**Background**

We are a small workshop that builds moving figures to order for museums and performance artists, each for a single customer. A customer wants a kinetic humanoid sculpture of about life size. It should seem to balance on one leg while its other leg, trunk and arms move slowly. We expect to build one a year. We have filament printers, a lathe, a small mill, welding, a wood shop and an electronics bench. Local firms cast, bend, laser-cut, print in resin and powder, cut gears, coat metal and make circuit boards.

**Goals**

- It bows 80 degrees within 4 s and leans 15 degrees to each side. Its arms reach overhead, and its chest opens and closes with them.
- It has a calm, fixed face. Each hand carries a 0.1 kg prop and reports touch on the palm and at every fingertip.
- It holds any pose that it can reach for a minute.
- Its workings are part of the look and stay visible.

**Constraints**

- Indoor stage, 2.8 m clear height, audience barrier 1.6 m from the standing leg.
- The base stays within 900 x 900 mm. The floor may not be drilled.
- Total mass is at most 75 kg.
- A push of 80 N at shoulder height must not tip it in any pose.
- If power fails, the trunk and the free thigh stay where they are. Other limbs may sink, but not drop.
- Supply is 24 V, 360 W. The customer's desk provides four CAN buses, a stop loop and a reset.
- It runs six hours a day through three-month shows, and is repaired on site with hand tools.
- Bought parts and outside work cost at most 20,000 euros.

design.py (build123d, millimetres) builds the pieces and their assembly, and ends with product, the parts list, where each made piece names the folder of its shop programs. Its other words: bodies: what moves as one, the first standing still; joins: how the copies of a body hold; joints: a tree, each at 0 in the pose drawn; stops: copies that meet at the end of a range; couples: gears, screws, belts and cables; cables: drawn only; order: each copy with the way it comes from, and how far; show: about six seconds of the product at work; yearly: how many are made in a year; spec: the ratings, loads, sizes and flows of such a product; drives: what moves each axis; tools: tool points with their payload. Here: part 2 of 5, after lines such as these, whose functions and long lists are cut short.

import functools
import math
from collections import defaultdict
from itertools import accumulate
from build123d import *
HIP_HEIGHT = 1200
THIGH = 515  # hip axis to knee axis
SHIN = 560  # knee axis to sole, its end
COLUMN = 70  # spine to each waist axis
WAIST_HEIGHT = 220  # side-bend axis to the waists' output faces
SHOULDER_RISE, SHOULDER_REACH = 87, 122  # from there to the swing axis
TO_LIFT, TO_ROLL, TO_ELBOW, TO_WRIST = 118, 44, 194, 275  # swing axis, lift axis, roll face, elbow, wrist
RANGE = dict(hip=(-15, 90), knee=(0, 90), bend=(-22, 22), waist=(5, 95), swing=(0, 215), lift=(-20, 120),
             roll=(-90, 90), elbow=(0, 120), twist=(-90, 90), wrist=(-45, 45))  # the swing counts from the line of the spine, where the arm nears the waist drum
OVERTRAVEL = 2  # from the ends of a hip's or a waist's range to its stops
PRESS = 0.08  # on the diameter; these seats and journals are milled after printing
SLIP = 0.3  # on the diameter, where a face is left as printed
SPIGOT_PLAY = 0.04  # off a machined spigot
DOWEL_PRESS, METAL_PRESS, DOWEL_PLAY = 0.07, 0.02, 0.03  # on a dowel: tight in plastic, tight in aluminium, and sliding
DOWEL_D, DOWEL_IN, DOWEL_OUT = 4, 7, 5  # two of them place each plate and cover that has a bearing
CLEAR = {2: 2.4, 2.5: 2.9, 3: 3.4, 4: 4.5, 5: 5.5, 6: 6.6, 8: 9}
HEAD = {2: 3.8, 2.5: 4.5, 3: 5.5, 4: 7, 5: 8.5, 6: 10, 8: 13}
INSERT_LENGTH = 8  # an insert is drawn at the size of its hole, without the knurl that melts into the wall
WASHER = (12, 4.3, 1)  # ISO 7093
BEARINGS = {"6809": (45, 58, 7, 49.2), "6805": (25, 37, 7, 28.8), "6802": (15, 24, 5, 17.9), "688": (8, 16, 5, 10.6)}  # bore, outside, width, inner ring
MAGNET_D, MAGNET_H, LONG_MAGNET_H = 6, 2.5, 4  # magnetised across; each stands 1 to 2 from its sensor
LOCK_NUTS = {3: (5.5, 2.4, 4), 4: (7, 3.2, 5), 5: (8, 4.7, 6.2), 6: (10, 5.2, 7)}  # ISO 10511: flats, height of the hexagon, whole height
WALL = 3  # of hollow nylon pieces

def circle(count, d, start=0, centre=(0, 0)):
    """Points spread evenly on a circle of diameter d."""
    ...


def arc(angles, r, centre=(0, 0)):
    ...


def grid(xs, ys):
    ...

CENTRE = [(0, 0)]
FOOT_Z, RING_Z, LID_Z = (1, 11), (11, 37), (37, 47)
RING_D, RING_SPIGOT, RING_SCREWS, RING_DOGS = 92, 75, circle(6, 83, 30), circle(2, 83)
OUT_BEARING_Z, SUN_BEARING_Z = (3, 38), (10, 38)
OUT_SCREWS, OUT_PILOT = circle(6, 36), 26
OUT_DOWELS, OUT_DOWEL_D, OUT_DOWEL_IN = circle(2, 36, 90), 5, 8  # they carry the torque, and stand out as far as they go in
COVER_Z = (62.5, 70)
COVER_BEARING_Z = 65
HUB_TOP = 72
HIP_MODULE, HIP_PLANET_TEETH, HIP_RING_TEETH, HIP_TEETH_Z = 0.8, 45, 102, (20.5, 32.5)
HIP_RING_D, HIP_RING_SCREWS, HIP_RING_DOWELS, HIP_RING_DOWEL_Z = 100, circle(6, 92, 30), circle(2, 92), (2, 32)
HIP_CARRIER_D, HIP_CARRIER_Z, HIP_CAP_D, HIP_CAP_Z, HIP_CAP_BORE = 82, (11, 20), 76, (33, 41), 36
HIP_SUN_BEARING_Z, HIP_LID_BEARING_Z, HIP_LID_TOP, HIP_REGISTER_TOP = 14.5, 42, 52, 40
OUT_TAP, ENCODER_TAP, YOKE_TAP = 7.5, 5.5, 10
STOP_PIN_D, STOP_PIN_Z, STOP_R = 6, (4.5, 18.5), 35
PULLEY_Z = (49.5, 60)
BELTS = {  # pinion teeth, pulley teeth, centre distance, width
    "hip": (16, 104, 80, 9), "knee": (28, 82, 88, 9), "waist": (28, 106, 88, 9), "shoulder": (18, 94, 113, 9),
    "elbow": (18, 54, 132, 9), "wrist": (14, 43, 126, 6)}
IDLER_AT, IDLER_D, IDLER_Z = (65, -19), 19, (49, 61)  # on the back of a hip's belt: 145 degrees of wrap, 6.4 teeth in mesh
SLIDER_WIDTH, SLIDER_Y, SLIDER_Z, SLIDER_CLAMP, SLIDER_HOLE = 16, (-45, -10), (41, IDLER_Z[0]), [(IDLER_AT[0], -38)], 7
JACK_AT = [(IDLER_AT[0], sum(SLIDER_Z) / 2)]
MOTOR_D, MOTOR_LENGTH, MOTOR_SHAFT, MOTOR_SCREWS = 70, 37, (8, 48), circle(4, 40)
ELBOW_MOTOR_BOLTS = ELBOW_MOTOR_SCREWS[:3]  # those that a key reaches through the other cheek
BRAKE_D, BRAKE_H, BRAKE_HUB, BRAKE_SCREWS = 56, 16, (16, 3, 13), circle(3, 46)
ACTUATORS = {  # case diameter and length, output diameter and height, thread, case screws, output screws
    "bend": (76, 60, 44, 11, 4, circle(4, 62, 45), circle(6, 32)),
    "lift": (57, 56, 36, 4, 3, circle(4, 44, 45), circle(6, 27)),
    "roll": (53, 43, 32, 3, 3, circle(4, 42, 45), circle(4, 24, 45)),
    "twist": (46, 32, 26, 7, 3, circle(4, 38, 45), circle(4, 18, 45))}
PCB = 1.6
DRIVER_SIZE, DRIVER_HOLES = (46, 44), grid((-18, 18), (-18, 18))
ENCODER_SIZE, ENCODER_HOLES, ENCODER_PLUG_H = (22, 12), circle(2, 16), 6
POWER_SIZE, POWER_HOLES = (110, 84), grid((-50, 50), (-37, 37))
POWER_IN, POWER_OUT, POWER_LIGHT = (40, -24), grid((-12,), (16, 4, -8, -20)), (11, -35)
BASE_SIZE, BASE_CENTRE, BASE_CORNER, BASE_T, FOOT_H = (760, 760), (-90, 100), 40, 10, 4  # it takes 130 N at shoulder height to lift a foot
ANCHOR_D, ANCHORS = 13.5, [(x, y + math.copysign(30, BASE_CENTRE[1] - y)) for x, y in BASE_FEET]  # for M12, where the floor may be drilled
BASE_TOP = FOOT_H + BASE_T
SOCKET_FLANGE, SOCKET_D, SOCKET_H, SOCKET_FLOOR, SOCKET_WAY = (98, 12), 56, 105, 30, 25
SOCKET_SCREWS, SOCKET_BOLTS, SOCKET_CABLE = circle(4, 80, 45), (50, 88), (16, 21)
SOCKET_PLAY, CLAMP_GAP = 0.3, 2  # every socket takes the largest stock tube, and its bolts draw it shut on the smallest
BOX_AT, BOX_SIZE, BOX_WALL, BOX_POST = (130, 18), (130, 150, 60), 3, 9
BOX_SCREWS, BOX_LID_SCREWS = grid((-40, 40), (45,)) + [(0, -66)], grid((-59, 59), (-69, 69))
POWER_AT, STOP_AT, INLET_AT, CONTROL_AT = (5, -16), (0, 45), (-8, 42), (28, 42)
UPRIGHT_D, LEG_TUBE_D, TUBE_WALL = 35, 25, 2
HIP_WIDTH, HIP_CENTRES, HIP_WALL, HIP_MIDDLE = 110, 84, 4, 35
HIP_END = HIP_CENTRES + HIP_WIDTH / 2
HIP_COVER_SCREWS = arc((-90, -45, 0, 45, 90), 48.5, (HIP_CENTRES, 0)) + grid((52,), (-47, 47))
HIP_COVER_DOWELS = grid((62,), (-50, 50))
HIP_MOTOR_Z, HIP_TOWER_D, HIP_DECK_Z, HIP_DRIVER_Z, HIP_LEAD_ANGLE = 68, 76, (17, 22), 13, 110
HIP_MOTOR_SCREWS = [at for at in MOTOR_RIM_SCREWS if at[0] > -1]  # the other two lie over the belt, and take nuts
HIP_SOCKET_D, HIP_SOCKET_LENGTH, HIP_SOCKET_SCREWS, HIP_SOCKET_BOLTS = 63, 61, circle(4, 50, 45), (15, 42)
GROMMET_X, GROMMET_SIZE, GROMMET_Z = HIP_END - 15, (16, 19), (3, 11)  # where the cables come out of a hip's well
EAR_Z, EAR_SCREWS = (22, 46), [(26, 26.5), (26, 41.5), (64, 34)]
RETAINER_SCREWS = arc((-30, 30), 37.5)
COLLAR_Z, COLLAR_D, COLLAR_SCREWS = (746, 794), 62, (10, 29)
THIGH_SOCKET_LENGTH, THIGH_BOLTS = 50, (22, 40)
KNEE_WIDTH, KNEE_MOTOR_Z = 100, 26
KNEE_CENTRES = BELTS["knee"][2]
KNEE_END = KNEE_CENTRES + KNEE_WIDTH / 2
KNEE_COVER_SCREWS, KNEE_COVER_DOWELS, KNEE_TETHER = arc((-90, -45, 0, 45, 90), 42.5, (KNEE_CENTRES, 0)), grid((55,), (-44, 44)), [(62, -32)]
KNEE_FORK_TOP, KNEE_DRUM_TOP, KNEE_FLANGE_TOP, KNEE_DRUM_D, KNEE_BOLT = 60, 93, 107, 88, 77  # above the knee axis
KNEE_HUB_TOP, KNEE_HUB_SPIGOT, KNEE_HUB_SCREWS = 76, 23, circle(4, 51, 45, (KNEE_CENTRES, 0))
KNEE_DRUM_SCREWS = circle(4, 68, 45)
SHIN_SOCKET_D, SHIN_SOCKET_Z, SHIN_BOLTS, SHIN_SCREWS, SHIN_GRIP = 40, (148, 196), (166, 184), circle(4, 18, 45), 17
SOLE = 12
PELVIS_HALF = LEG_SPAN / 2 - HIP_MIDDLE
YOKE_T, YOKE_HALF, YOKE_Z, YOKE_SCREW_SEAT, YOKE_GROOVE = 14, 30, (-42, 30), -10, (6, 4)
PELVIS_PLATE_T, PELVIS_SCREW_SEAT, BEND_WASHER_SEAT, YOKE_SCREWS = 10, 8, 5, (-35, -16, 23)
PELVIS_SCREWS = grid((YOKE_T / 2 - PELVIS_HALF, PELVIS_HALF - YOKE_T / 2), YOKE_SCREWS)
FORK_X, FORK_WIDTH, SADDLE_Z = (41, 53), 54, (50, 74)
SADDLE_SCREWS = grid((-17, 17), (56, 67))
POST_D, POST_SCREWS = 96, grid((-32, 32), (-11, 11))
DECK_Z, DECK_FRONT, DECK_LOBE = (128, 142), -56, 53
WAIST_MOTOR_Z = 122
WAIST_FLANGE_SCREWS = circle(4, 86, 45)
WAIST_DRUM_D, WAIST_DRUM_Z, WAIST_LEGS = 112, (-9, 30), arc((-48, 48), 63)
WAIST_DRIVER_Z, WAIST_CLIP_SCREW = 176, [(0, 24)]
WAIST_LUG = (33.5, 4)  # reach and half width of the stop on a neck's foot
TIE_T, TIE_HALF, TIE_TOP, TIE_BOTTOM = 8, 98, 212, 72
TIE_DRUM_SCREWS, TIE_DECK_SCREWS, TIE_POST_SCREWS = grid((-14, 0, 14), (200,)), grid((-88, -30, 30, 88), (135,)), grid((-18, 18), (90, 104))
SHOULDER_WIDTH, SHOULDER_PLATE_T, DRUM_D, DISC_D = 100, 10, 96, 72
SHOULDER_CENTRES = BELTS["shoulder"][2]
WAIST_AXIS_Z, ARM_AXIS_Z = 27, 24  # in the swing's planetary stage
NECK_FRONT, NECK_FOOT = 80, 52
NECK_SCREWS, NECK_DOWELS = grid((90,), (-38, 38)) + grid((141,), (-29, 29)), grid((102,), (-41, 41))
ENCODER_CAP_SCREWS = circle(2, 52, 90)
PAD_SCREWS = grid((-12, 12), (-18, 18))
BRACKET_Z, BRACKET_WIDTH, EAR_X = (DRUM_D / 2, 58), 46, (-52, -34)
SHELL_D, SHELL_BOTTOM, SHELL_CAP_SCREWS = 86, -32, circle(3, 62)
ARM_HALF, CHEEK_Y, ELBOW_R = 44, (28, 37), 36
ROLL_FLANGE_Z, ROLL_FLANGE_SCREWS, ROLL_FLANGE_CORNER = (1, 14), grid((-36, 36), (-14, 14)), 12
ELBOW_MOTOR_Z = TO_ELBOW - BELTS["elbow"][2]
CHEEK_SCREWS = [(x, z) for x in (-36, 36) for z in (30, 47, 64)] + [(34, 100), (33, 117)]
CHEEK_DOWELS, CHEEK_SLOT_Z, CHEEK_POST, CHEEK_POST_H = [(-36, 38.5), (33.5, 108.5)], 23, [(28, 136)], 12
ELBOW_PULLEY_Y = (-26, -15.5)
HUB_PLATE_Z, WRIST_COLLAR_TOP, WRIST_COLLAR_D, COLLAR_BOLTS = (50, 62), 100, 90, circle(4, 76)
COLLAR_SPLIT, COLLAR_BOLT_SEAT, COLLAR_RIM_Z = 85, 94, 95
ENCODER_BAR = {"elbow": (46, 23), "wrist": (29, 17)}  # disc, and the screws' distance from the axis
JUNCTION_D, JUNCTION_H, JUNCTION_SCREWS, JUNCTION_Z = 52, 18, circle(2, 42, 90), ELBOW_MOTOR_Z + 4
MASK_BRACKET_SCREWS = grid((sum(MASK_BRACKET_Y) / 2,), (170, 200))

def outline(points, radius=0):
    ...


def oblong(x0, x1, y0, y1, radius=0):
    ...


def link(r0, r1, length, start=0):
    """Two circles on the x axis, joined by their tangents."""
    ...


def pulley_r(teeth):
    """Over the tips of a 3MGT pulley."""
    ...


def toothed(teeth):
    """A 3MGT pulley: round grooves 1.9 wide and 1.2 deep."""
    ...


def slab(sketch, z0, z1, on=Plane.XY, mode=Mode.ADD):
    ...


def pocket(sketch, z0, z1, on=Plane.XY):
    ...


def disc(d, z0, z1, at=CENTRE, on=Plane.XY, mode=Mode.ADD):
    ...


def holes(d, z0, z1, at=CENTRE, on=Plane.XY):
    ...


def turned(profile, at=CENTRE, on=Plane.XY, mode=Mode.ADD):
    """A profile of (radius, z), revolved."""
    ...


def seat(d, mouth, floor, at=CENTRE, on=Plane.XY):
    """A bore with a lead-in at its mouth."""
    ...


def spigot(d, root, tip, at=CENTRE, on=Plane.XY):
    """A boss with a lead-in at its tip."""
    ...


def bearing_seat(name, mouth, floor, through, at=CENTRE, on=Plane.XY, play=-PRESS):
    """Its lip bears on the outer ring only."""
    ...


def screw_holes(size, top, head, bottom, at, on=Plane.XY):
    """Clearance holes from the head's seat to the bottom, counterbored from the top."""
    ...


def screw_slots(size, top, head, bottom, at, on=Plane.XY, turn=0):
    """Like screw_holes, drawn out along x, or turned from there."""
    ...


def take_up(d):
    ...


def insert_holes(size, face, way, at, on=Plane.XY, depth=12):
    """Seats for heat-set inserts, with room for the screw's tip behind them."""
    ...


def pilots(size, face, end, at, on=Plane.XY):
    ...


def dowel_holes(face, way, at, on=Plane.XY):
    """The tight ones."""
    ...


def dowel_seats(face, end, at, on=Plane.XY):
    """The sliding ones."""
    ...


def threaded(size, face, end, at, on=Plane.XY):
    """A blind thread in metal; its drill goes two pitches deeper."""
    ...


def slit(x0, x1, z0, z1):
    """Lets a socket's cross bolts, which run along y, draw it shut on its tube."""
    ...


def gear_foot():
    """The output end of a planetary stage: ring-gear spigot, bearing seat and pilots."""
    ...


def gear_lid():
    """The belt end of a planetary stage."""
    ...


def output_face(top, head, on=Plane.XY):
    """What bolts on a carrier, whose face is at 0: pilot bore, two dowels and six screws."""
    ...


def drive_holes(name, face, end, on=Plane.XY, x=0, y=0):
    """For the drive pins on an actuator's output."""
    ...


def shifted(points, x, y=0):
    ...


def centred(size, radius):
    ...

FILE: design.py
# ================================================================ base
def make_base_plate():
    """The upright tube stands at the origin."""
    with BuildPart() as plate:
        slab(Pos(*BASE_CENTRE) * centred(BASE_SIZE, BASE_CORNER), 0, BASE_T)
        holes(ANCHOR_D, 0, BASE_T, ANCHORS)
        holes(8, 0, BASE_T, SOCKET_SCREWS)
        holes(4, 0, BASE_T, shifted(BOX_SCREWS, *BOX_AT))
    return plate.part


def make_base_socket():
    flange, thick = SOCKET_FLANGE
    with BuildPart() as socket:
        spigot(flange, 0, thick)
        spigot(SOCKET_D, thick, SOCKET_H)
        seat(UPRIGHT_D + SOCKET_PLAY, SOCKET_H, SOCKET_FLOOR)
        pocket(oblong(-SOCKET_D, SOCKET_D, -SOCKET_D, CLAMP_GAP / 2), SOCKET_FLOOR, SOCKET_H)  # the cap's half
        holes(SOCKET_WAY, 0, SOCKET_FLOOR)
        holes(CLEAR[8], 0, thick, SOCKET_SCREWS)
        holes(CLEAR[6], -SOCKET_D, SOCKET_D, grid((0,), SOCKET_BOLTS), Plane.XZ)
        holes(SOCKET_CABLE[0], 0, SOCKET_D, [(0, SOCKET_CABLE[1])], Plane.YZ)
    return socket.part


def make_socket_cap():
    """The other half of the base socket's neck."""
    low = SOCKET_FLOOR + CLAMP_GAP / 2
    with BuildPart() as cap:
        spigot(SOCKET_D, low, SOCKET_H)
        seat(UPRIGHT_D + SOCKET_PLAY, SOCKET_H, low)
        pocket(oblong(-SOCKET_D, SOCKET_D, -CLAMP_GAP / 2, SOCKET_D), low, SOCKET_H)
        holes(CLEAR[6], -SOCKET_D, SOCKET_D, grid((0,), SOCKET_BOLTS), Plane.XZ)
    return cap.part


def make_inlet_box():
    width, length, height = BOX_SIZE
    with BuildPart() as box:
        slab(centred((width, length), 6), 0, height)
        pocket(centred((width - 2 * BOX_WALL, length - 2 * BOX_WALL), 3), BOX_WALL, height)
        disc(9, BOX_WALL, height, BOX_LID_SCREWS)
        disc(7, BOX_WALL, BOX_POST, shifted(POWER_HOLES, *POWER_AT))
        pilots(3, height, height - 10, BOX_LID_SCREWS)
        pilots(3, BOX_POST, 1, shifted(POWER_HOLES, *POWER_AT))
        holes(CLEAR[4], 0, BOX_WALL, BOX_SCREWS)
        holes(20 + SLIP, width / 2 - BOX_WALL, width / 2, [INLET_AT, CONTROL_AT], Plane.YZ)
        holes(SOCKET_CABLE[0], -width / 2, BOX_WALL - width / 2, [(-BOX_AT[1], SOCKET_CABLE[1])], Plane.YZ)
    return box.part


def make_inlet_lid():
    with BuildPart() as lid:
        slab(centred(BOX_SIZE, 6), 0, BOX_WALL)
        holes(CLEAR[3], 0, BOX_WALL, BOX_LID_SCREWS)
        holes(22 + SLIP, 0, BOX_WALL, [STOP_AT])
        holes(9, 0, BOX_WALL, shifted([POWER_LIGHT], *POWER_AT))  # shows the power board's light
    return lid.part


# ================================================================ legs
UPRIGHT_Z = (BASE_TOP + SOCKET_FLOOR, HIP_HEIGHT - HIP_END)
TUBES = {  # diameter, length, cross holes as (diameter, place)
    "upright": (UPRIGHT_D, UPRIGHT_Z[1] - UPRIGHT_Z[0],
                [(CLEAR[6], z - SOCKET_FLOOR) for z in SOCKET_BOLTS] + [(CLEAR[5], UPRIGHT_Z[1] - UPRIGHT_Z[0] - z) for z in HIP_SOCKET_BOLTS]),
    "thigh": (LEG_TUBE_D, THIGH - HIP_END - KNEE_FORK_TOP, [(CLEAR[5], z - KNEE_FORK_TOP) for z in (KNEE_BOLT, *(THIGH - HIP_END - down for down in THIGH_BOLTS))]),
    "shin": (LEG_TUBE_D, SHIN - SOLE - SHIN_SOCKET_Z[0], [(CLEAR[4], z - SHIN_SOCKET_Z[0]) for z in SHIN_BOLTS])}


def leg_tube(name):
    d, length, cross = TUBES[name]
    with BuildPart() as part:
        disc(d, 0, length)
        holes(d - 2 * TUBE_WALL, 0, length)
        for size, z in cross:
            holes(size, -d, d, [(0, z)], Plane.XZ)
    return part.part


def make_upright_tube():
    return leg_tube("upright")


def make_thigh_tube():
    return leg_tube("thigh")


def make_shin_tube():
    return leg_tube("shin")


def cross_bolt_holes(size, half, heights):
    """Through bolts along y: the head sunk on -y, the nut caught on +y."""
    screw_holes(size, 60, half, -half, grid((0,), heights), Plane.XZ)
    for z in heights:
        pocket(outline(circle(6, (LOCK_NUTS[size][0] + SLIP) / math.cos(math.pi / 6), 0, (0, z))), -half, -60, Plane.XZ)


def make_tube_collar():
    height = COLLAR_Z[1] - COLLAR_Z[0]
    with BuildPart() as collar:
        disc(COLLAR_D, 0, height)
        disc(COLLAR_D + 6, height - 13, height)
        chamfer(collar.edges().filter_by(GeomType.CIRCLE).group_by(Axis.Z)[-1], 1)
        seat(UPRIGHT_D + SLIP, height, 0)
        holes(CLEAR[5], -COLLAR_D, COLLAR_D, grid((0,), COLLAR_SCREWS), Plane.YZ)
        for side in (-1, 1):
            holes(6, side * COLLAR_D, side * (COLLAR_D / 2 - 0.5 - INSERT_LENGTH), grid((0,), COLLAR_SCREWS), Plane.YZ)
    return collar.part


def make_hip_socket():
    """Hangs under the left hip: z runs down the tube."""
    with BuildPart() as socket:
        disc(HIP_SOCKET_D, 0, HIP_SOCKET_LENGTH)
        chamfer(socket.edges().filter_by(GeomType.CIRCLE).sort_by(Axis.Z)[-1], 1.5)
        slab(outline([(0, 18), (HIP_SOCKET_D / 2, 20), (HIP_SOCKET_D / 2 + 2, 24), (HIP_SOCKET_D / 2 + 2, 42), (HIP_SOCKET_D / 2, 46), (0, 48)]), -6, 6, Plane.XZ)
        mirror(about=Plane.YZ)  # a lug on each side
        seat(UPRIGHT_D + SOCKET_PLAY, HIP_SOCKET_LENGTH, 0)
        slit(0, HIP_SOCKET_D, 0, HIP_SOCKET_LENGTH)
        screw_holes(5, HIP_SOCKET_LENGTH, 51, 0, HIP_SOCKET_SCREWS)
        holes(6, 0, 51, HIP_SOCKET_SCREWS)  # room to close
        cross_bolt_holes(5, 24, HIP_SOCKET_BOLTS)
    return socket.part


def make_thigh_socket():
    with BuildPart() as socket:
        disc(HIP_SOCKET_D, 0, 11)
        spigot(SHIN_SOCKET_D, 11, THIGH_SOCKET_LENGTH)
        seat(LEG_TUBE_D + SOCKET_PLAY, THIGH_SOCKET_LENGTH, 0)
        slit(-SHIN_SOCKET_D, SHIN_SOCKET_D, 11, THIGH_SOCKET_LENGTH)
        holes(CLEAR[5], 0, 11, HIP_SOCKET_SCREWS)
        cross_bolt_holes(5, 18, THIGH_BOLTS)
    return socket.part


def hip_tower(d, z0, z1, mode=Mode.ADD):
    """The motor's seat, open toward the belt."""
    with BuildSketch(Plane.XY.offset(z0)) as ring:
        with Locations((BELTS["hip"][2], 0)):
            Circle(d / 2)
        add(oblong(0, IDLER_AT[0] + (SLIDER_WIDTH + SLIP) / 2 - (d - HIP_TOWER_D) / 2, -d, d), mode=Mode.SUBTRACT)
    extrude(ring.sketch, z1 - z0, mode=mode)


def make_hip_housing():
    """Motor and brake stand on its deck; the driver hangs under it, in a well that is open between the legs."""
    r, top, (under, deck), (ledge, _) = HIP_WIDTH / 2, COVER_Z[0], HIP_DECK_Z, SLIDER_Z
    motor, floor, half, x = BELTS["hip"][2], HIP_CARRIER_Z[0] - 0.5, HIP_SOCKET_D / 2, IDLER_AT[0]
    sweep = (RANGE["hip"][1] - RANGE["hip"][0]) / 2 + OVERTRAVEL - math.degrees(SLIP / STOP_R)
    with BuildPart() as housing:
        slab(link(r, r, HIP_CENTRES), FOOT_Z[0], top)
        chamfer(housing.edges().group_by(Axis.Z)[0], 2)
        slab(oblong(HIP_END - 15, HIP_END, -half, half), FOOT_Z[0] + 2, top)
        for z in ((FOOT_Z[0], under), (deck, top)):
            pocket(link(r - HIP_WALL, r - HIP_WALL, HIP_CENTRES), *z)
        slab(oblong(HIP_END - 14, HIP_END - 1, -half, half), FOOT_Z[0] + 2, top)  # behind the socket
        slab(Pos(GROMMET_X, 0) * centred([size + 2 * WALL for size in GROMMET_SIZE], 2 + WALL), GROMMET_Z[0], under)
        disc(2 * r - 4.5, FOOT_Z[0], HIP_REGISTER_TOP)
        disc(10, deck, top, HIP_COVER_SCREWS)
        disc(9, deck, top, HIP_COVER_DOWELS)
        for side in (-1, 1):
            disc(8, side * (r - 1), side * (r - 9), EAR_SCREWS, Plane.XZ)
        # motor, brake and idler
        disc(HIP_TOWER_D, deck, ledge, [(motor, 0)])
        hip_tower(HIP_TOWER_D, ledge, COVER_Z[1])
        slab(oblong(x - 12, x + 12, 2 - r, -25), deck, SLIDER_Z[1])
        pocket(oblong(x - (SLIDER_WIDTH + SLIP) / 2, x + (SLIDER_WIDTH + SLIP) / 2, INSERT_LENGTH - r, 0), ledge, SLIDER_Z[1] + 1)
        holes(BRAKE_D + 2 * SLIP, deck, COVER_Z[1], [(motor, 0)])
        seat(MOTOR_D + SPIGOT_PLAY, COVER_Z[1], HIP_MOTOR_Z, [(motor, 0)])
        pilots(3, HIP_MOTOR_Z, HIP_MOTOR_Z - 15, shifted(HIP_MOTOR_SCREWS, motor))
        screw_holes(3, under, under + 3, deck, shifted(BRAKE_SCREWS, motor))
        insert_holes(4, ledge, -1, SLIDER_CLAMP, depth=10)
        holes(5, r, r - INSERT_LENGTH, JACK_AT, Plane.XZ)
        # the driver
        disc(6, HIP_DRIVER_Z + PCB, under, shifted(DRIVER_HOLES, motor))
        pilots(2.5, HIP_DRIVER_Z, deck, shifted(DRIVER_HOLES, motor))
        holes(12, under, deck, [(motor, 0)])
        pocket(oblong(motor - 14, motor + 14, r - 8, r), FOOT_Z[0], under - 2)  # its plugs pull out through the wall
        pocket(Pos(motor + 33, 30) * Rot(0, 0, -48) * centred((20, 8), 2), under, deck)  # the motor's plug passes here
        holes(8, under, deck, [(motor + 33, -30)])  # and the brake's here
        pocket(Pos(motor, 0) * Rot(0, 0, -50) * oblong(BRAKE_D / 2 - 2, HIP_TOWER_D / 2 + 1, -3.5, 3.5), deck, deck + BRAKE_H)
        # the planetary stage
        holes(2 * pulley_r(BELTS["hip"][1]) + 6, LID_Z[1] + 0.5, top)
        holes(HIP_RING_D + 2, HIP_REGISTER_TOP, top)
        seat(HIP_RING_D, HIP_REGISTER_TOP, HIP_TEETH_Z[0])
        holes(HIP_CARRIER_D + 1.2, floor, HIP_TEETH_Z[0])
        bearing_seat("6809", floor, OUT_BEARING_Z[0], FOOT_Z[0])
        for middle in (-90, 90):  # the carrier's two stop pins run in these
            with BuildSketch(Plane.XY.offset(floor)):
                SlotArc(Edge.make_circle(STOP_R, start_angle=middle - sweep, end_angle=middle + sweep), STOP_PIN_D + 2 * SLIP)
            extrude(amount=STOP_PIN_Z[0] - 0.5 - floor, mode=Mode.SUBTRACT)
        pilots(3, HIP_TEETH_Z[0], FOOT_Z[0] + 1.5, HIP_RING_SCREWS)
        holes(DOWEL_D - DOWEL_PRESS, FOOT_Z[0], HIP_TEETH_Z[0], HIP_RING_DOWELS)
        # ears, cover and socket
        for side in (-1, 1):
            pilots(3, side * r, side * (r - 9), EAR_SCREWS, Plane.XZ)
        pilots(3, top, top - 11, HIP_COVER_SCREWS)
        dowel_holes(top, -1, HIP_COVER_DOWELS)
        insert_holes(5, HIP_END, -1, shifted(HIP_SOCKET_SCREWS, 0, HIP_MIDDLE), Plane.YZ)
        holes(24, HIP_END - 15, HIP_END, [(0, HIP_MIDDLE)], Plane.YZ)  # cable way from the tube
        pocket(oblong(motor + HIP_TOWER_D / 2 + 0.5, HIP_END - 8, -7, 7, 2), FOOT_Z[0], HIP_MIDDLE)  # and on into the well
        pocket(Pos(GROMMET_X, 0) * centred(GROMMET_SIZE, 2), FOOT_Z[0], GROMMET_Z[1])
    return housing.part


def cover_hub():
    """The pulley's bearing in a cover, and the pilots of its retainer."""
    bearing_seat("6809", COVER_Z[1], COVER_BEARING_Z, COVER_Z[0])
    pilots(3, *COVER_Z, RETAINER_SCREWS)


def motor_mount(x, top, head, face):
    """Slots for a large motor's shaft and screws."""
    pocket(Pos(x, 0) * take_up(12), top, face)
    screw_slots(4, top, head, face, shifted(MOTOR_SCREWS, x))


def make_hip_cover():
    """Lifts off over the motor."""
    motor = [(BELTS["hip"][2], 0)]
    with BuildPart() as cover:
        slab(link(HIP_WIDTH / 2, HIP_WIDTH / 2, HIP_CENTRES), *COVER_Z)
        chamfer(cover.edges().group_by(Axis.Z)[-1], 1)
        cover_hub()
        holes(MOTOR_D + 1, *COVER_Z, motor)
        hip_tower(HIP_TOWER_D + 1, *COVER_Z, Mode.SUBTRACT)
        pocket(Pos(*motor[0]) * Rot(0, 0, HIP_LEAD_ANGLE) * link(4.5, 4.5, 10, MOTOR_D / 2 - 6), *COVER_Z)  # the motor's leads
        screw_holes(3, COVER_Z[1], COVER_Z[1] - 1.5, COVER_Z[0], HIP_COVER_SCREWS)
        dowel_seats(*COVER_Z, HIP_COVER_DOWELS)
    return cover.part


def make_retainer():
    low, high = COVER_Z[1], COVER_Z[1] + 5
    with BuildPart() as retainer:
        disc(70, low, high)
        disc(12, low, high, RETAINER_SCREWS)
        bearing_seat("6809", low, COVER_BEARING_Z + BEARINGS["6809"][2], high, play=SLIP)
        for k in range(6):
            with BuildSketch(Plane.XY.offset(high)):
                SlotArc(Edge.make_circle(31.8, start_angle=k * 60 - 20, end_angle=k * 60 + 20), 2.6)
            extrude(amount=-2.5, mode=Mode.SUBTRACT)
        screw_holes(3, high, high - 2, low, RETAINER_SCREWS)
    return retainer.part


def make_hip_ear():
    """Tether eye and cable-tie ear on each side of a hip: x runs down the leg, z out from the housing."""
    half = (EAR_Z[1] - EAR_Z[0]) / 2
    with BuildPart() as ear:
        slab(outline([(0, -half), (46, -half), (58, -6), (70, -6), (70, 6), (58, 6), (46, half), (0, half)], 4), 0, 4)
        with BuildSketch(Plane.XZ) as fin:
            add(Pos(0, 12) * Rot(0, 0, -9) * link(12, 5, 42))
            add(oblong(-12, 45, 0, 9))
        extrude(fin.sketch, 3, both=True)
        for x, z in ((3, 14), (20, 11), (35, 7)):
            pocket(Pos(x, z) * centred((6, 4.5), 0), -3, 3, Plane.XZ)
        holes(CLEAR[3], 0, 4, shifted(EAR_SCREWS, 0, -sum(EAR_Z) / 2))
    return ear.part


def make_knee_flange():
    """Knee axis at the origin, z up the thigh."""
    with BuildPart() as flange:
        disc(KNEE_DRUM_D + 2, KNEE_DRUM_TOP, KNEE_FLANGE_TOP)
        chamfer(flange.edges().filter_by(GeomType.CIRCLE).sort_by(Axis.Z)[-1], 1)
        seat(LEG_TUBE_D + SLIP, KNEE_FLANGE_TOP, KNEE_DRUM_TOP)
        screw_holes(4, KNEE_FLANGE_TOP, KNEE_FLANGE_TOP - 5, KNEE_DRUM_TOP, KNEE_DRUM_SCREWS)
    return flange.part


def make_knee_drum():
    with BuildPart() as drum:
        disc(KNEE_DRUM_D, KNEE_FORK_TOP, KNEE_DRUM_TOP)
        holes(KNEE_DRUM_D - 2 * WALL, KNEE_FORK_TOP + WALL, KNEE_DRUM_TOP)  # hollow
        disc(LEG_TUBE_D + 12, KNEE_FORK_TOP, KNEE_DRUM_TOP)
        for angle in range(45, 360, 90):
            slab(Rot(0, 0, angle) * oblong(34, (KNEE_DRUM_D - WALL) / 2, -2, 2), KNEE_FORK_TOP, KNEE_DRUM_TOP)
        slab(centred((15, 56), 0), KNEE_FORK_TOP, KNEE_BOLT + 8)
        disc(11, KNEE_FORK_TOP, KNEE_DRUM_TOP, KNEE_DRUM_SCREWS)
        seat(LEG_TUBE_D + SOCKET_PLAY, KNEE_DRUM_TOP, KNEE_FORK_TOP)
        slit(-LEG_TUBE_D, LEG_TUBE_D, KNEE_FORK_TOP + WALL, KNEE_DRUM_TOP)
        holes(CLEAR[4], KNEE_FORK_TOP, KNEE_DRUM_TOP, KNEE_DRUM_SCREWS)
        cross_bolt_holes(5, 24, [KNEE_BOLT])
    return drum.part


def make_knee_fork():
    back = Plane((0, HIP_MIDDLE, 0), (1, 0, 0), (0, -1, 0))
    under = KNEE_WIDTH / 2 + 1
    with BuildPart() as fork:
        slab(oblong(-38, 38, -HIP_MIDDLE, HIP_MIDDLE + 12, 6), under, KNEE_FORK_TOP)
        slab(outline([(-38, under + 2), (-38, 10), (-16, -28), (16, -28), (38, 10), (38, under + 2)], 1.5), -12, 0, back)
        output_face(-12, -8, back)
        insert_holes(4, KNEE_FORK_TOP, -1, KNEE_DRUM_SCREWS, depth=9)
        pocket(oblong(-38, 10, -6, 6), KNEE_FORK_TOP - 7, KNEE_FORK_TOP)  # cable way from the thigh
    return fork.part


def make_knee_housing():
    r, top, floor, web = KNEE_WIDTH / 2, COVER_Z[0], FOOT_Z[0] + WALL, KNEE_MOTOR_Z + 4
    with BuildPart() as housing:
        slab(link(r, r, KNEE_CENTRES), FOOT_Z[0], top)
        chamfer(housing.edges().group_by(Axis.Z)[0], 1.5)
        for z in ((floor, KNEE_MOTOR_Z), (web, top)):
            pocket(link(r - 3.5, r - 3.5, KNEE_CENTRES), *z)
        disc(RING_D + 6, floor, FOOT_Z[1])
        holes(RING_D + 1, FOOT_Z[1], top)
        holes(RING_D - 10, FOOT_Z[0], FOOT_Z[1])
        disc(10, web, top, KNEE_COVER_SCREWS + KNEE_COVER_DOWELS)
        slab(outline([(KNEE_END - 13, -30), (KNEE_END - 3, -15), (KNEE_END - 3, 15), (KNEE_END - 13, 30)]), floor, top)  # behind the shin socket
        pocket(Pos(KNEE_CENTRES, 0) * take_up(MOTOR_D + 1.5), FOOT_Z[0], KNEE_MOTOR_Z)
        gear_foot()
        motor_mount(KNEE_CENTRES, web, web, KNEE_MOTOR_Z)
        pocket(oblong(KNEE_END - 3, KNEE_END, -20, 20), HIP_MIDDLE - 24, top)  # the shin socket's seat
        pilots(3, top, top - 11, KNEE_COVER_SCREWS)
        dowel_holes(top, -1, KNEE_COVER_DOWELS)
        pilots(3, KNEE_END - 3, KNEE_END - 12, shifted(SHIN_SCREWS, 0, HIP_MIDDLE), Plane.YZ)
    return housing.part


def make_knee_cover():
    with BuildPart() as cover:
        slab(link(KNEE_WIDTH / 2, KNEE_WIDTH / 2, KNEE_CENTRES), *COVER_Z)
        chamfer(cover.edges().group_by(Axis.Z)[-1], 1)
        cover_hub()
        pocket(Pos(KNEE_CENTRES, 0) * take_up(KNEE_HUB_SPIGOT + 1), *COVER_Z)
        pilots(3, *COVER_Z, KNEE_HUB_SCREWS)
        screw_holes(3, COVER_Z[1], COVER_Z[1] - 1.5, COVER_Z[0], KNEE_COVER_SCREWS)
        dowel_seats(*COVER_Z, KNEE_COVER_DOWELS)
        holes(CLEAR[4], *COVER_Z, KNEE_TETHER)
    return cover.part


def make_knee_hub():
    """Bears the end of the motor's shaft, and slides with the motor; it pulls off its bearing, which stays on the shaft."""
    centre, (low, face) = [(KNEE_CENTRES, 0)], COVER_Z
    with BuildPart() as hub:
        spigot(60, face, KNEE_HUB_TOP, centre)
        spigot(KNEE_HUB_SPIGOT, face, low, centre)
        seat(41, KNEE_HUB_TOP, face + 2, centre)
        bearing_seat("688", low, face, face + 2, centre)
        holes(2.5, KNEE_HUB_TOP - 4, KNEE_HUB_TOP, circle(4, 51, 0, centre[0]))
        screw_slots(3, KNEE_HUB_TOP, face + 3, face, KNEE_HUB_SCREWS)
    return hub.part


def make_shin_socket():
    """Knee axis at the origin, z down the shin, y along the knee axis."""
    floor, end = SHIN_SOCKET_Z
    with BuildPart() as socket:
        with BuildSketch(Plane.XY.offset(KNEE_END - 3)):
            Ellipse(27, 22)
        with BuildSketch(Plane.XY.offset(floor + 2)):
            Ellipse(21.5, 20.5)
        with BuildSketch(Plane.XY.offset(floor + 12)):
            Circle(SHIN_SOCKET_D / 2)
        loft()
        spigot(SHIN_SOCKET_D, floor + 12, end)
        seat(LEG_TUBE_D + SOCKET_PLAY, end, floor)
        slit(-SHIN_SOCKET_D, SHIN_SOCKET_D, floor + 6, end)
        screw_holes(3, floor, KNEE_END + 1, KNEE_END - 3, SHIN_SCREWS)
        cross_bolt_holes(4, SHIN_GRIP, SHIN_BOLTS)
    return socket.part


# ================================================================ pelvis and torso
def make_hip_yoke():
    """Bolted on a hip's carrier, whose face is z = 0; y runs up the spine."""
    with BuildPart() as yoke:
        slab(oblong(-YOKE_HALF, YOKE_HALF, *YOKE_Z), -YOKE_T, 0)
        output_face(-YOKE_T, YOKE_SCREW_SEAT)
        for side in (-1, 1):
            threaded(5, side * YOKE_HALF, side * (YOKE_HALF - YOKE_TAP), grid(YOKE_SCREWS, (-YOKE_T / 2,)), Plane.YZ)
        pocket(oblong(-YOKE_GROOVE[0] / 2, YOKE_GROOVE[0] / 2, YOKE_Z[0], 0), -YOKE_T, YOKE_GROOVE[1] - YOKE_T)  # the encoder's lead
    return yoke.part


def pelvis_plate():
    """Joins the yokes' edges: x across the pelvis, y up the spine."""
    slab(oblong(-PELVIS_HALF, PELVIS_HALF, *YOKE_Z, 3), 0, PELVIS_PLATE_T)
    disc(82, 0, PELVIS_PLATE_T)
    screw_holes(5, PELVIS_PLATE_T, PELVIS_SCREW_SEAT, 0, PELVIS_SCREWS)


def make_pelvis_front():
    with BuildPart() as plate:
        pelvis_plate()
        disc(28, PELVIS_PLATE_T, FORK_X[0] - YOKE_HALF)
        spigot(BEARINGS["6805"][0] + PRESS, PELVIS_PLATE_T, FORK_X[0] - YOKE_HALF + 7)
        holes(CLEAR[4], 0, BEND_WASHER_SEAT, ACTUATORS["bend"][5])
        holes(WASHER[0] + 0.8, BEND_WASHER_SEAT, PELVIS_PLATE_T, ACTUATORS["bend"][5])
        holes(14, 0, 20)  # the actuator's cable
    return plate.part


def make_pelvis_back():
    with BuildPart() as plate:
        pelvis_plate()
        spigot(2 * (PELVIS_HALF - YOKE_T) - 0.6, 0, -5)  # bears the actuator's case at its output end
        seat(ACTUATORS["bend"][0] + SLIP, -5, 0)
        seat(ACTUATORS["bend"][2] + 2, 0, PELVIS_PLATE_T)
    return plate.part


def fork_arm(x0, x1):
    slab(oblong(-FORK_WIDTH / 2, FORK_WIDTH / 2, 0, SADDLE_Z[1]), x0, x1, Plane.YZ)
    disc(FORK_WIDTH, x0, x1, on=Plane.YZ)

def make_spine_saddle():
    with BuildPart() as saddle:
        fork_arm(*FORK_X)
        slab(oblong(-FORK_X[0], FORK_X[0], -FORK_WIDTH / 2, FORK_WIDTH / 2), *SADDLE_Z)
        holes(CLEAR[4], *FORK_X, ACTUATORS["bend"][6], Plane.YZ)
        drive_holes("bend", *FORK_X, Plane.YZ)
        insert_holes(4, -FORK_X[0], 1, SADDLE_SCREWS, Plane.YZ, 9)
        insert_holes(5, SADDLE_Z[1], -1, POST_SCREWS)
        holes(20, *SADDLE_Z)
    return saddle.part


def make_spine_arm():
    with BuildPart() as arm:
        fork_arm(-FORK_X[1], -FORK_X[0])
        bearing_seat("6805", -FORK_X[0], -FORK_X[0] - 7, -FORK_X[1], on=Plane.YZ)
        screw_holes(4, -FORK_X[1], -FORK_X[0] - 8, -FORK_X[0], SADDLE_SCREWS, Plane.YZ)
    return arm.part


def make_spine_post():
    low, high = SADDLE_Z[1], DECK_Z[0]
    with BuildPart() as post:
        disc(POST_D, low, high)
        for side in (-1, 1):  # clears the hips in a side bend
            pocket(outline([(side * 30, low), (side * 50, low + 10), (side * 50, low)]), -POST_D, POST_D, Plane.YZ)
        holes(POST_D - 8, low + 14, high)
        disc(14, low, high, POST_SCREWS)
        for x, y in POST_SCREWS:
            slab(Rot(0, 0, math.degrees(math.atan2(y, x))) * oblong(34, POST_D / 2 - 2, -2, 2), low + 14, high)
        slab(oblong(-24, 24, 84, 110, 3), DECK_FRONT, -38, Plane.YZ)  # the tie plate's pad
        insert_holes(4, DECK_FRONT, 1, TIE_POST_SCREWS, Plane.YZ)
        holes(CLEAR[5], low, high, POST_SCREWS)
        holes(20, low, high)
    return post.part


def make_deck():
    motor, half = BELTS["waist"][2], COLUMN + DECK_LOBE
    (low, high), floor = DECK_Z, DECK_Z[0] + WALL
    with BuildPart() as deck:
        slab(oblong(DECK_FRONT, motor - 20, -half, half, 3), low, high)
        for side in (-1, 1):
            slab(Pos(0, side * COLUMN) * link(DECK_LOBE, DECK_LOBE, motor), low, high)
        chamfer(deck.edges().group_by(Axis.Z)[0], 1.5)
        for side in (-1, 1):
            y = side * COLUMN
            pocket(Pos(0, side * half) * oblong(-18, 16, -18, 18, 3), low, high)
            pocket(Pos(0, side * (COLUMN + 6)) * oblong(-43, 33, -25, 25, 6), floor, high)  # hollow above
            holes(2 * DECK_LOBE - 8, floor, high, [(motor, y)])
            holes(20, low, high, [(motor, y)])
            holes(HEAD[4] + 5, low, high, shifted(MOTOR_SCREWS, motor, y))
            disc(8, floor, high, shifted(WAIST_FLANGE_SCREWS, motor, y))
            turned([(0, floor), (5.5, floor), (5.5, high), (3, high + 17), (3, WAIST_DRIVER_Z), (0, WAIST_DRIVER_Z)], shifted(DRIVER_HOLES, motor, y))
            pilots(2.5, WAIST_DRIVER_Z, WAIST_DRIVER_Z - 8, shifted(DRIVER_HOLES, motor, y))
            pilots(3, low, low + 11, shifted(WAIST_FLANGE_SCREWS, motor, y))
            screw_holes(4, low, low + 6, high, shifted(WAIST_LEGS, 0, y))
        holes(POST_D - 12, floor, high)
        disc(18, floor, high, POST_SCREWS)
        screw_holes(5, high, high - 5, low, POST_SCREWS)
        insert_holes(4, DECK_FRONT, 1, TIE_DECK_SCREWS, Plane.YZ)
        holes(24, low, high)
    return deck.part


def make_waist_motor_flange():
    thick = DECK_Z[0] - WAIST_MOTOR_Z
    with BuildPart() as flange:
        spigot(98, thick, 0)
        motor_mount(0, thick, thick, 0)
        holes(CLEAR[3], 0, thick, WAIST_FLANGE_SCREWS)
    return flange.part


def make_waist_drum():
    """Houses a waist's planetary stage; z runs down the spine."""
    r, (top, rim), deck = WAIST_DRUM_D / 2, WAIST_DRUM_Z, WAIST_HEIGHT - DECK_Z[1]
    (reach, half), sweep = WAIST_LUG, (RANGE["waist"][1] - RANGE["waist"][0]) / 2 + OVERTRAVEL
    with BuildPart() as drum:
        turned([(0, top), (r - 2, top), (r, top + 2), (r, rim), (r - 4, rim), (r - 4, LID_Z[1] - 2), (0, LID_Z[1] - 2)])
        turned([(31, top + WALL), (r - WALL, top + WALL), (r - WALL, rim - WALL), (r - 6.5, rim), (r - 6.5, LID_Z[1]), (31, LID_Z[1])], mode=Mode.SUBTRACT)
        for angle in (0, 48, 114, 180, 246, 312):  # ribs
            slab(outline([(30, top + 2), (r - 2, top + 2), (r - 2, rim), (45, rim), (45, FOOT_Z[0] + 1), (30, FOOT_Z[0] + 1)]), -2, 2, Plane(Rot(90, 0, 0)).rotated((0, 0, angle)))
        slab(oblong(DECK_FRONT, -40, -21, 21), 12, rim)
        holes(RING_D + 1, FOOT_Z[1], LID_Z[1])
        disc(2 * reach + 8, top, FOOT_Z[0])
        seat(NECK_FOOT + 4, top, FOOT_Z[0])
        with BuildSketch(Plane.XY.offset(top)) as way:  # the lug of the neck stops at its ends
            Circle(reach + 1)
            Polygon((0, 0), *arc((-sweep, 0, sweep), 2 * reach), align=None, mode=Mode.INTERSECT)
            for end in (-sweep, sweep):
                add(Rot(0, 0, end) * oblong(0, reach + 0.7, -half, half))
        extrude(way.sketch, -top, mode=Mode.SUBTRACT)
        disc(8, r - 8, r, WAIST_CLIP_SCREW, Plane.YZ)
        pilots(3, r, r - 9, WAIST_CLIP_SCREW, Plane.YZ)
        gear_foot()
        for angle in (-48, 48):
            slab(Rot(0, 0, angle) * oblong(r - 3, 68, -6, 6), 16, rim)
            slab(Rot(0, 0, angle) * oblong(58, 68, -6, 6), rim, deck)
        insert_holes(4, deck, -1, WAIST_LEGS)
        insert_holes(4, DECK_FRONT, 1, [(y, WAIST_HEIGHT - z) for y, z in TIE_DRUM_SCREWS], Plane.YZ, 9)
    return drum.part


def make_tie_plate():
    """Joins the post, the deck and both waist drums in front."""
    front = DECK_FRONT - TIE_T
    with BuildPart() as plate:
        edge = [(FORK_WIDTH / 2, TIE_BOTTOM), (TIE_HALF, DECK_Z[0]), (TIE_HALF, TIE_TOP)]
        slab(outline(edge + [(-y, z) for y, z in edge[::-1]], 6), front, DECK_FRONT, Plane.YZ)
        holes(CLEAR[4], front, DECK_FRONT, shifted(TIE_DRUM_SCREWS, -COLUMN) + shifted(TIE_DRUM_SCREWS, COLUMN) + TIE_DECK_SCREWS + TIE_POST_SCREWS, Plane.YZ)
        screw_holes(3, front, front + 4, DECK_FRONT, MASK_BRACKET_SCREWS, Plane.YZ)
    return plate.part


# ================================================================ shoulder
def round_ended(start, centre, r):
    with BuildSketch() as sketch:
        with BuildLine():
            Polyline((centre, r), (start, r), (start, -r), (centre, -r))
            ThreePointArc((centre, -r), (centre + r, 0), (centre, r))
        make_face()
    return sketch.sketch


def neck(side):
    """Stands on a waist's carrier, between the shoulder's plates. The belt runs on the side given."""
    swing = Plane((-SHOULDER_REACH, -side * WAIST_AXIS_Z, SHOULDER_RISE), (1, 0, 0), (0, side, 0))
    gap, r = COVER_Z[0], SHOULDER_WIDTH / 2 - 3
    with BuildPart() as part:
        with BuildSketch(Plane.XY.offset(10)):
            Circle(NECK_FOOT / 2)
        with BuildSketch(Plane.XY.offset(SHOULDER_RISE - 25)):
            with Locations((-4, side * (gap / 2 - WAIST_AXIS_Z))):
                RectangleRounded(72, gap - 2, 10)
        loft()
        spigot(NECK_FOOT, 10, 0)
        slab(Rot(0, 0, side * sum(RANGE["waist"]) / 2) * oblong(0, WAIST_LUG[0], -WAIST_LUG[1], WAIST_LUG[1]), 1, 8)
        slab(round_ended(NECK_FRONT, SHOULDER_CENTRES, r), 0, gap, swing)
        pocket(round_ended(NECK_FRONT + 4, SHOULDER_CENTRES, r - 4), 0, gap, swing)  # hollow
        with BuildSketch(Plane.XY.offset(12)):
            Circle(NECK_FOOT / 2 - 3.5)
        with BuildSketch(Plane.XY.offset(SHOULDER_RISE - 25)):
            with Locations((-4, side * (gap / 2 - WAIST_AXIS_Z))):
                RectangleRounded(64, gap - 10, 6)
        loft(mode=Mode.SUBTRACT)
        for ends in ((0, 12), (gap - 12, gap)):
            disc(13, *ends, NECK_SCREWS, swing)
            disc(10, *ends, NECK_DOWELS, swing)
        pocket(oblong(NECK_FRONT - 1, NECK_FRONT + 5, -26, 26), PULLEY_Z[0] - 4, gap, swing)  # the belt
        seat(OUT_PILOT + SLIP, 0, 6)
        holes(ENCODER_SIZE[0] + 2, 6, 12)
        holes(8, 0, -side * 50, [(0, 22)], Plane.XZ)  # the encoder's lead
        screw_holes(4, SHOULDER_RISE + r, 12, 0, OUT_SCREWS)
        holes(OUT_DOWEL_D + DOWEL_PLAY, 0, OUT_DOWEL_IN + 0.5, OUT_DOWELS)
        for face, way in ((0, 1), (gap, -1)):
            insert_holes(4, face, way, NECK_SCREWS, swing, 10)
            dowel_holes(face, way, NECK_DOWELS, swing)
    return part.part


def make_left_neck():
    return neck(-1)


def make_right_neck():
    with BuildPart() as part:
        add(mirror(neck(-1), Plane.XZ, mode=Mode.PRIVATE))
    return part.part


def make_shoulder_inner_plate():
    with BuildPart() as plate:
        slab(link(SHOULDER_WIDTH / 2, SHOULDER_WIDTH / 2, SHOULDER_CENTRES), -SHOULDER_PLATE_T, 0)
        chamfer(plate.edges().group_by(Axis.Z)[0], 1.5)
        output_face(-SHOULDER_PLATE_T, -4)
        screw_holes(4, -SHOULDER_PLATE_T, -8, 0, NECK_SCREWS)
        dowel_seats(0, -DOWEL_OUT - 0.5, NECK_DOWELS)
        pilots(3, -SHOULDER_PLATE_T, -2, ENCODER_CAP_SCREWS)
        holes(6, -SHOULDER_PLATE_T, 0, shifted(MOTOR_SCREWS, SHOULDER_CENTRES))  # a key reaches the motor's screws
    return plate.part


def make_shoulder_outer_plate():
    with BuildPart() as plate:
        slab(link(SHOULDER_WIDTH / 2, SHOULDER_WIDTH / 2, SHOULDER_CENTRES), *COVER_Z)
        chamfer(plate.edges().group_by(Axis.Z)[-1], 1.5)
        spigot(DISC_D + 6, COVER_Z[1], HUB_TOP + 2)
        bearing_seat("6809", HUB_TOP + 2, COVER_BEARING_Z, COVER_Z[0])
        motor_mount(SHOULDER_CENTRES, COVER_Z[0], COVER_Z[0] + 3.5, COVER_Z[1])
        holes(CLEAR[4], *COVER_Z, NECK_SCREWS)
        dowel_seats(*COVER_Z, NECK_DOWELS)
        holes(2.5, *COVER_Z, grid((37, 46, 112, 121), (-44.5, 44.5)))  # cable ties
    return plate.part


def make_shoulder_disc():
    """Hand wheel on the sun shaft; it holds the pulley and covers its bearing."""
    top = HUB_TOP + 10
    with BuildPart() as wheel:
        disc(BEARINGS["6809"][0] + 3.5, HUB_TOP, HUB_TOP + 3)
        turned([(0, HUB_TOP + 3), (DISC_D / 2, HUB_TOP + 3), (DISC_D / 2, top - 1), (DISC_D / 2 - 1, top), (0, top)])
        holes(13, top - 4, top)
        holes(CLEAR[4], HUB_TOP, top)
    return wheel.part


def make_encoder_cap():
    """Covers the swing's encoder; z points away from the inner plate."""
    with BuildPart() as cap:
        slab(Rot(0, 0, 90) * link(6, 6, 52, -26), 0, 3)
        turned([(0, 0), (16, 0), (14, 10), (10, 13), (0, 13)])
        holes(22, 0, 9)
        holes(CLEAR[3], 0, 3, ENCODER_CAP_SCREWS)
        pocket(oblong(0, 20, -2, 2), 0, 7)  # the lead
    return cap.part


def arm_pad(z0, z1):
    """Widens a shoulder drum's end, with a pad for the arm on +x."""
    turned([(RING_D / 2 - 1, z0), (DRUM_D / 2, z0), (DRUM_D / 2, z1), (RING_D / 2 - 1, z1)])
    slab(outline([(41, -24), (DRUM_D / 2, -24), (DRUM_D / 2, 24), (41, 24), (45, 0)]), z0, z1)
    insert_holes(4, DRUM_D / 2, -1, [(x, (z0 + z1) / 2) for x, _ in PAD_SCREWS[::2]], Plane.YZ, 10)


def make_drum_foot():
    with BuildPart() as foot:
        gear_foot()
        arm_pad(*FOOT_Z)
    return foot.part


def make_drum_lid():
    with BuildPart() as lid:
        gear_lid()
        arm_pad(*LID_Z)
    return lid.part


# ================================================================ arm
def make_arm_bracket():
    """Swing axis at the origin; its ear carries the lift actuator's output."""
    half, (low, high), (out, inner) = BRACKET_WIDTH / 2, BRACKET_Z, EAR_X
    with BuildPart() as bracket:
        slab(outline([(out, 26), (out + 8, 26), (-25, 44), (-25, low), (25, low), (25, high), (inner, high), (inner, TO_LIFT), (out, TO_LIFT)]), -half, half, Plane.XZ)
        disc(BRACKET_WIDTH, out, inner, [(0, TO_LIFT)], Plane.YZ)
        fillet(bracket.faces().sort_by(Axis.X)[0].edges(), 6)
        screw_holes(4, high, low + 6, low, PAD_SCREWS)
        screw_holes(3, out, inner - 6, inner, shifted(ACTUATORS["lift"][6], 0, TO_LIFT), Plane.YZ)
        drive_holes("lift", out, inner, Plane.YZ, 0, TO_LIFT)
    return bracket.part


def make_lift_shell():
    """Lift axis along x, through the origin."""
    d, length, _, height, _, screws, _ = ACTUATORS["lift"]
    back, floor, ceiling = EAR_X[1] + height + length, SHELL_BOTTOM + WALL, TO_ROLL - 6
    with BuildPart() as shell:
        disc(SHELL_D, SHELL_BOTTOM, TO_ROLL)
        fillet(shell.edges().filter_by(GeomType.CIRCLE), 3)
        pocket(oblong(-SHELL_D, EAR_X[1] + 1, -SHELL_D, SHELL_D), SHELL_BOTTOM, TO_ROLL)
        holes(SHELL_D - 2 * WALL, floor, ceiling)  # hollow
        slab(oblong(EAR_X[1] + 1, EAR_X[1] + 5, -27, 27), floor, ceiling)
        slab(oblong(back, back + 6, -28, 28), floor, ceiling)
        disc(8, floor, floor + 6, SHELL_CAP_SCREWS)
        holes(36, SHELL_BOTTOM, floor)
        seat(d + SLIP, EAR_X[1] + 1, back, on=Plane.YZ)
        screw_holes(3, SHELL_D, back + 6, back, screws, Plane.YZ)
        holes(CLEAR[3], ceiling, TO_ROLL, ACTUATORS["roll"][6])
        drive_holes("roll", ceiling, TO_ROLL)
        pilots(3, SHELL_BOTTOM, SHELL_BOTTOM + 8, SHELL_CAP_SCREWS)
        holes(10, back, SHELL_D, on=Plane.YZ)  # the actuator's cable
    return shell.part


def make_shell_cap():
    with BuildPart() as cap:
        spigot(SHELL_D - 8, SHELL_BOTTOM, SHELL_BOTTOM - 4)
        pocket(oblong(-SHELL_D, EAR_X[1] + 1, -SHELL_D, SHELL_D), SHELL_BOTTOM - 4, SHELL_BOTTOM)
        holes(CLEAR[3], SHELL_BOTTOM - 4, SHELL_BOTTOM, SHELL_CAP_SCREWS)
    return cap.part


def facing(angle, r, z, centre=(0, 0)):
    """A place on a round side, its z pointing outward."""
    return Pos(*centre, z) * Rot(0, 0, angle) * Plane.YZ.offset(r).location


FLANGE_CLIP_SCREWS = [facing(math.degrees(math.atan2(y, x)), ROLL_FLANGE_CORNER - 0.5, sum(ROLL_FLANGE_Z) / 2,
                             (x * (ARM_HALF + 1 - ROLL_FLANGE_CORNER), y * (CHEEK_Y[1] + 1 - ROLL_FLANGE_CORNER))) for x, y in grid((-1, 1), (-1, 1))]
COLLAR_RIM_SCREWS = [facing(22.5 + 45 * k, WRIST_COLLAR_D / 2 - 2.5, COLLAR_RIM_Z) for k in range(8)]


def make_roll_flange():
    with BuildPart() as flange:
        slab(oblong(-ARM_HALF - 1, ARM_HALF + 1, -CHEEK_Y[1] - 1, CHEEK_Y[1] + 1, ROLL_FLANGE_CORNER), *ROLL_FLANGE_Z)
        for at in FLANGE_CLIP_SCREWS:
            pocket(centred((10, 20), 0), 0, 1, Plane(at))
            pilots(3, 0, -11, CENTRE, Plane(at))
        seat(ACTUATORS["roll"][0] + SLIP, ROLL_FLANGE_Z[1], ROLL_FLANGE_Z[0])
        screw_holes(3, ROLL_FLANGE_Z[0], ROLL_FLANGE_Z[1] - 8, ROLL_FLANGE_Z[1], ROLL_FLANGE_SCREWS)
    return flange.part


def make_upper_arm_block():
    d, length, _, height, _, screws, _ = ACTUATORS["roll"]
    top, floor = ROLL_FLANGE_Z[1], height + length
    with BuildPart() as block:
        slab(outline([(-ARM_HALF + 1, top), (ARM_HALF - 1, top), (38, 126), (28, 126), (30, floor + 5), (-30, floor + 5), (-30, 78), (-41, 78)]),
             -CHEEK_Y[0], CHEEK_Y[0], Plane.XZ)
        seat(d + SLIP, top, floor)
        pocket(oblong(-31, 31, -25, 25, 3), top + WALL, floor)  # hollow
        pocket(oblong(-39, 39, -9, 9, 3), top + WALL, floor)
        pocket(outline([(25, 55), (38, 55), (35, 122), (25, 122)]), -17, 17, Plane.XZ)
        pocket(oblong(-38, -25, 55, 74), -17, 17, Plane.XZ)
        holes(CLEAR[3], floor, floor + 5, screws)
        pilots(3, top, top + 10, ROLL_FLANGE_SCREWS)
        for side in (-1, 1):
            pilots(3, side * CHEEK_Y[0], side * (CHEEK_Y[0] - 10), CHEEK_SCREWS, Plane.XZ)
            dowel_holes(side * CHEEK_Y[0], -side, CHEEK_DOWELS, Plane.XZ)
        holes(12, floor, floor + 5)  # the actuator's cable
    return block.part


def cheek(side):
    """A side of the upper arm, notched for the forearm's collar; side 1 is the motor's."""
    inner, outer = side * CHEEK_Y[0], side * CHEEK_Y[1]
    top, elbow = ROLL_FLANGE_Z[1], [(0, TO_ELBOW)]
    front, back = arc((195, 0), ELBOW_R, elbow[0])
    with BuildSketch(Plane.XZ.offset(inner)) as shape:
        with BuildLine():
            Polyline(front, (-29.5, TO_ELBOW - 36), (-6, TO_ELBOW - 72), (-41, TO_ELBOW - 106), (-ARM_HALF, top), (ARM_HALF, top), back)
            ThreePointArc(back, (0, TO_ELBOW + ELBOW_R), front)
        make_face()
        fillet(shape.vertices().filter_by_position(Axis.Y, top + 1, TO_ELBOW - 20), 10)
    part = extrude(shape.sketch, CHEEK_Y[1] - CHEEK_Y[0], dir=(0, -side, 0))
    chamfer(part.faces().sort_by(Axis.Y)[0 if side > 0 else -1].edges(), 2)
    bearing_seat("6805", inner, inner + side * 7, outer, elbow, Plane.XZ)
    screw_holes(3, outer, outer - side * 3, inner, CHEEK_SCREWS, Plane.XZ)
    dowel_seats(inner, inner + side * (DOWEL_OUT + 0.5), CHEEK_DOWELS, Plane.XZ)


def encoder_bar_screws(name):
    """In the bar's own frame; x points away from the screws."""
    return grid((-ENCODER_BAR[name][1],), (-5.5, 5.5))


def make_motor_cheek():
    with BuildPart() as part:
        cheek(1)
        holes(18, *CHEEK_Y, [(0, ELBOW_MOTOR_Z)], Plane.XZ)
        pocket(Pos(0, CHEEK_SLOT_Z) * link(2, 2, 40, -20), *CHEEK_Y, Plane.XZ)
        screw_slots(3, CHEEK_Y[0], CHEEK_Y[1] - 5, CHEEK_Y[1], shifted(ELBOW_MOTOR_BOLTS, 0, ELBOW_MOTOR_Z), Plane.XZ, 90)
        pilots(3, CHEEK_Y[1], CHEEK_Y[0], [(y, TO_ELBOW + x) for x, y in encoder_bar_screws("elbow")], Plane.XZ)
    return part.part


def make_plain_cheek():
    with BuildPart() as part:
        cheek(-1)
        disc(WASHER[0], -CHEEK_Y[0], CHEEK_POST_H - CHEEK_Y[0], CHEEK_POST, Plane.XZ)  # its washer clamps a cable tie
        insert_holes(4, CHEEK_POST_H - CHEEK_Y[0], -1, CHEEK_POST, Plane.XZ)
        holes(14, -CHEEK_Y[0], -CHEEK_Y[1], [(0, JUNCTION_Z)], Plane.XZ)
        holes(5, -CHEEK_Y[0], -CHEEK_Y[1], shifted(ELBOW_MOTOR_BOLTS, 0, ELBOW_MOTOR_Z), Plane.XZ)  # a key reaches the motor's screws
        pilots(3, -CHEEK_Y[1], -CHEEK_Y[0], shifted(JUNCTION_SCREWS, 0, JUNCTION_Z), Plane.XZ)
    return part.part


def make_junction_cover():
    """The arm's cable branches under it."""
    with BuildPart() as cover:
        disc(JUNCTION_D, 0, JUNCTION_H)
        fillet(cover.edges().filter_by(GeomType.CIRCLE).sort_by(Axis.Z)[-1], 4)
        holes(32, 0, JUNCTION_H - 3)
        pocket(oblong(-JUNCTION_D, JUNCTION_D, -9, 9), 0, 14)
        screw_holes(3, JUNCTION_H, 4, 0, JUNCTION_SCREWS)
    return cover.part


def encoder_bar(name):
    """Holds an encoder board over a hub's magnet."""
    d, reach = ENCODER_BAR[name]
    with BuildPart() as bar:
        spigot(d, 0, 2.5)
        slab(oblong(-reach - 5, 24, -10, 10, 4), 0, 10)
        pocket(centred((ENCODER_SIZE[0] + 1.5, ENCODER_SIZE[1] + 1.5), 4), 0, 5.2)
        pocket(oblong(-4.5, 4.5, -5, 5, 1), 5.2, 10)  # the plug on the board's back
        pilots(2, 5.2, 10, ENCODER_HOLES)
        screw_holes(3, 10, 5, 0, encoder_bar_screws(name))
    return bar.part


def make_elbow_encoder_bar():
    return encoder_bar("elbow")


def make_wrist_encoder_bar():
    return encoder_bar("wrist")


def trunnions(bearing, inner, magnet_face):
    """Journals on both sides of a hub, with the encoder's magnet in the one on -y."""
    bore, _, width, ring = BEARINGS[bearing]
    disc(ring - 0.5, -inner, inner, on=Plane.XZ)
    spigot(bore + PRESS, -inner, -inner - width, on=Plane.XZ)
    spigot(bore + PRESS, inner, magnet_face - 1, on=Plane.XZ)
    holes(MAGNET_D + 0.1, magnet_face - MAGNET_H, magnet_face, on=Plane.XZ)


def hub_pulley(name, y0, y1):
    teeth = BELTS[name][1]
    slab(toothed(teeth), -y1, -y0, Plane.XZ)
    for y, way in ((y0, -1), (y1, 1)):
        disc(2 * pulley_r(teeth) + 4, -y, -y - way * 1.2, on=Plane.XZ)


def make_elbow_hub():
    low, high = HUB_PLATE_Z
    near, far = ELBOW_PULLEY_Y[1] + 1.2, CHEEK_Y[0] - 1
    with BuildPart() as hub:
        slab(outline([(-20, 0), (20, 0), (26, low), (-22, low)]), -far, -near - 1, Plane.XZ)
        disc(44, -far, -near, on=Plane.XZ)
        turned([(0, low), (WRIST_COLLAR_D / 2 - 5, low), (WRIST_COLLAR_D / 2, low + 5), (WRIST_COLLAR_D / 2, high), (0, high)])
        spigot(ACTUATORS["twist"][0] + 14, high, high + 2)
        holes(ACTUATORS["twist"][0] + 1, high, high + 2)
        hub_pulley("elbow", *ELBOW_PULLEY_Y)
        trunnions("6805", CHEEK_Y[0], CHEEK_Y[1] + 0.6)
        holes(17, -CHEEK_Y[1], CHEEK_Y[0] - 2, on=Plane.XZ)
        holes(36, 4 - far, 22, on=Plane.XZ)  # hollow
        pocket(outline([(-16, 0), (16, 0), (22, low), (-18, low)]), 4 - far, -near - 5, Plane.XZ)
        holes(44, low + 5, high)
        holes(15, 0, high)  # cable way to the forearm's actuator
        pilots(3, high, low + 2, COLLAR_BOLTS)
    return hub.part


def make_forearm_sleeve():
    """Surrounds the forearm's actuator, between the elbow hub and the collar."""
    low, high = HUB_PLATE_Z[1], COLLAR_SPLIT
    with BuildPart() as sleeve:
        disc(WRIST_COLLAR_D, low, high)
        holes(WRIST_COLLAR_D - 8, low, high)
        for k in range(4):
            slab(Rot(0, 0, 90 * k) * oblong((ACTUATORS["twist"][0] + 14 + SLIP) / 2, WRIST_COLLAR_D / 2 - 3, -5, 5), low, high)
        holes(CLEAR[3], low, high, COLLAR_BOLTS)
    return sleeve.part


def make_forearm_collar():
    d, length, out_d, _, _, screws, _ = ACTUATORS["twist"]
    r, low, high, face = WRIST_COLLAR_D / 2, COLLAR_SPLIT, WRIST_COLLAR_TOP, HUB_PLATE_Z[1] + length
    with BuildPart() as collar:
        turned([(0, low), (r - 1, low), (r, low + 1), (r, high - 1.5), (r - 1.5, high), (0, high)])
        seat(d + SLIP, low, face)
        holes(out_d + 2, low, high)
        screw_holes(3, high, high - 3, face, screws)
        screw_holes(3, high, COLLAR_BOLT_SEAT, low, COLLAR_BOLTS)
        for at in COLLAR_RIM_SCREWS:
            holes(HEAD[2.5] + 0.5, 0, 3, on=Plane(at))
            pilots(2.5, 0, -9, CENTRE, Plane(at))
    return collar.part
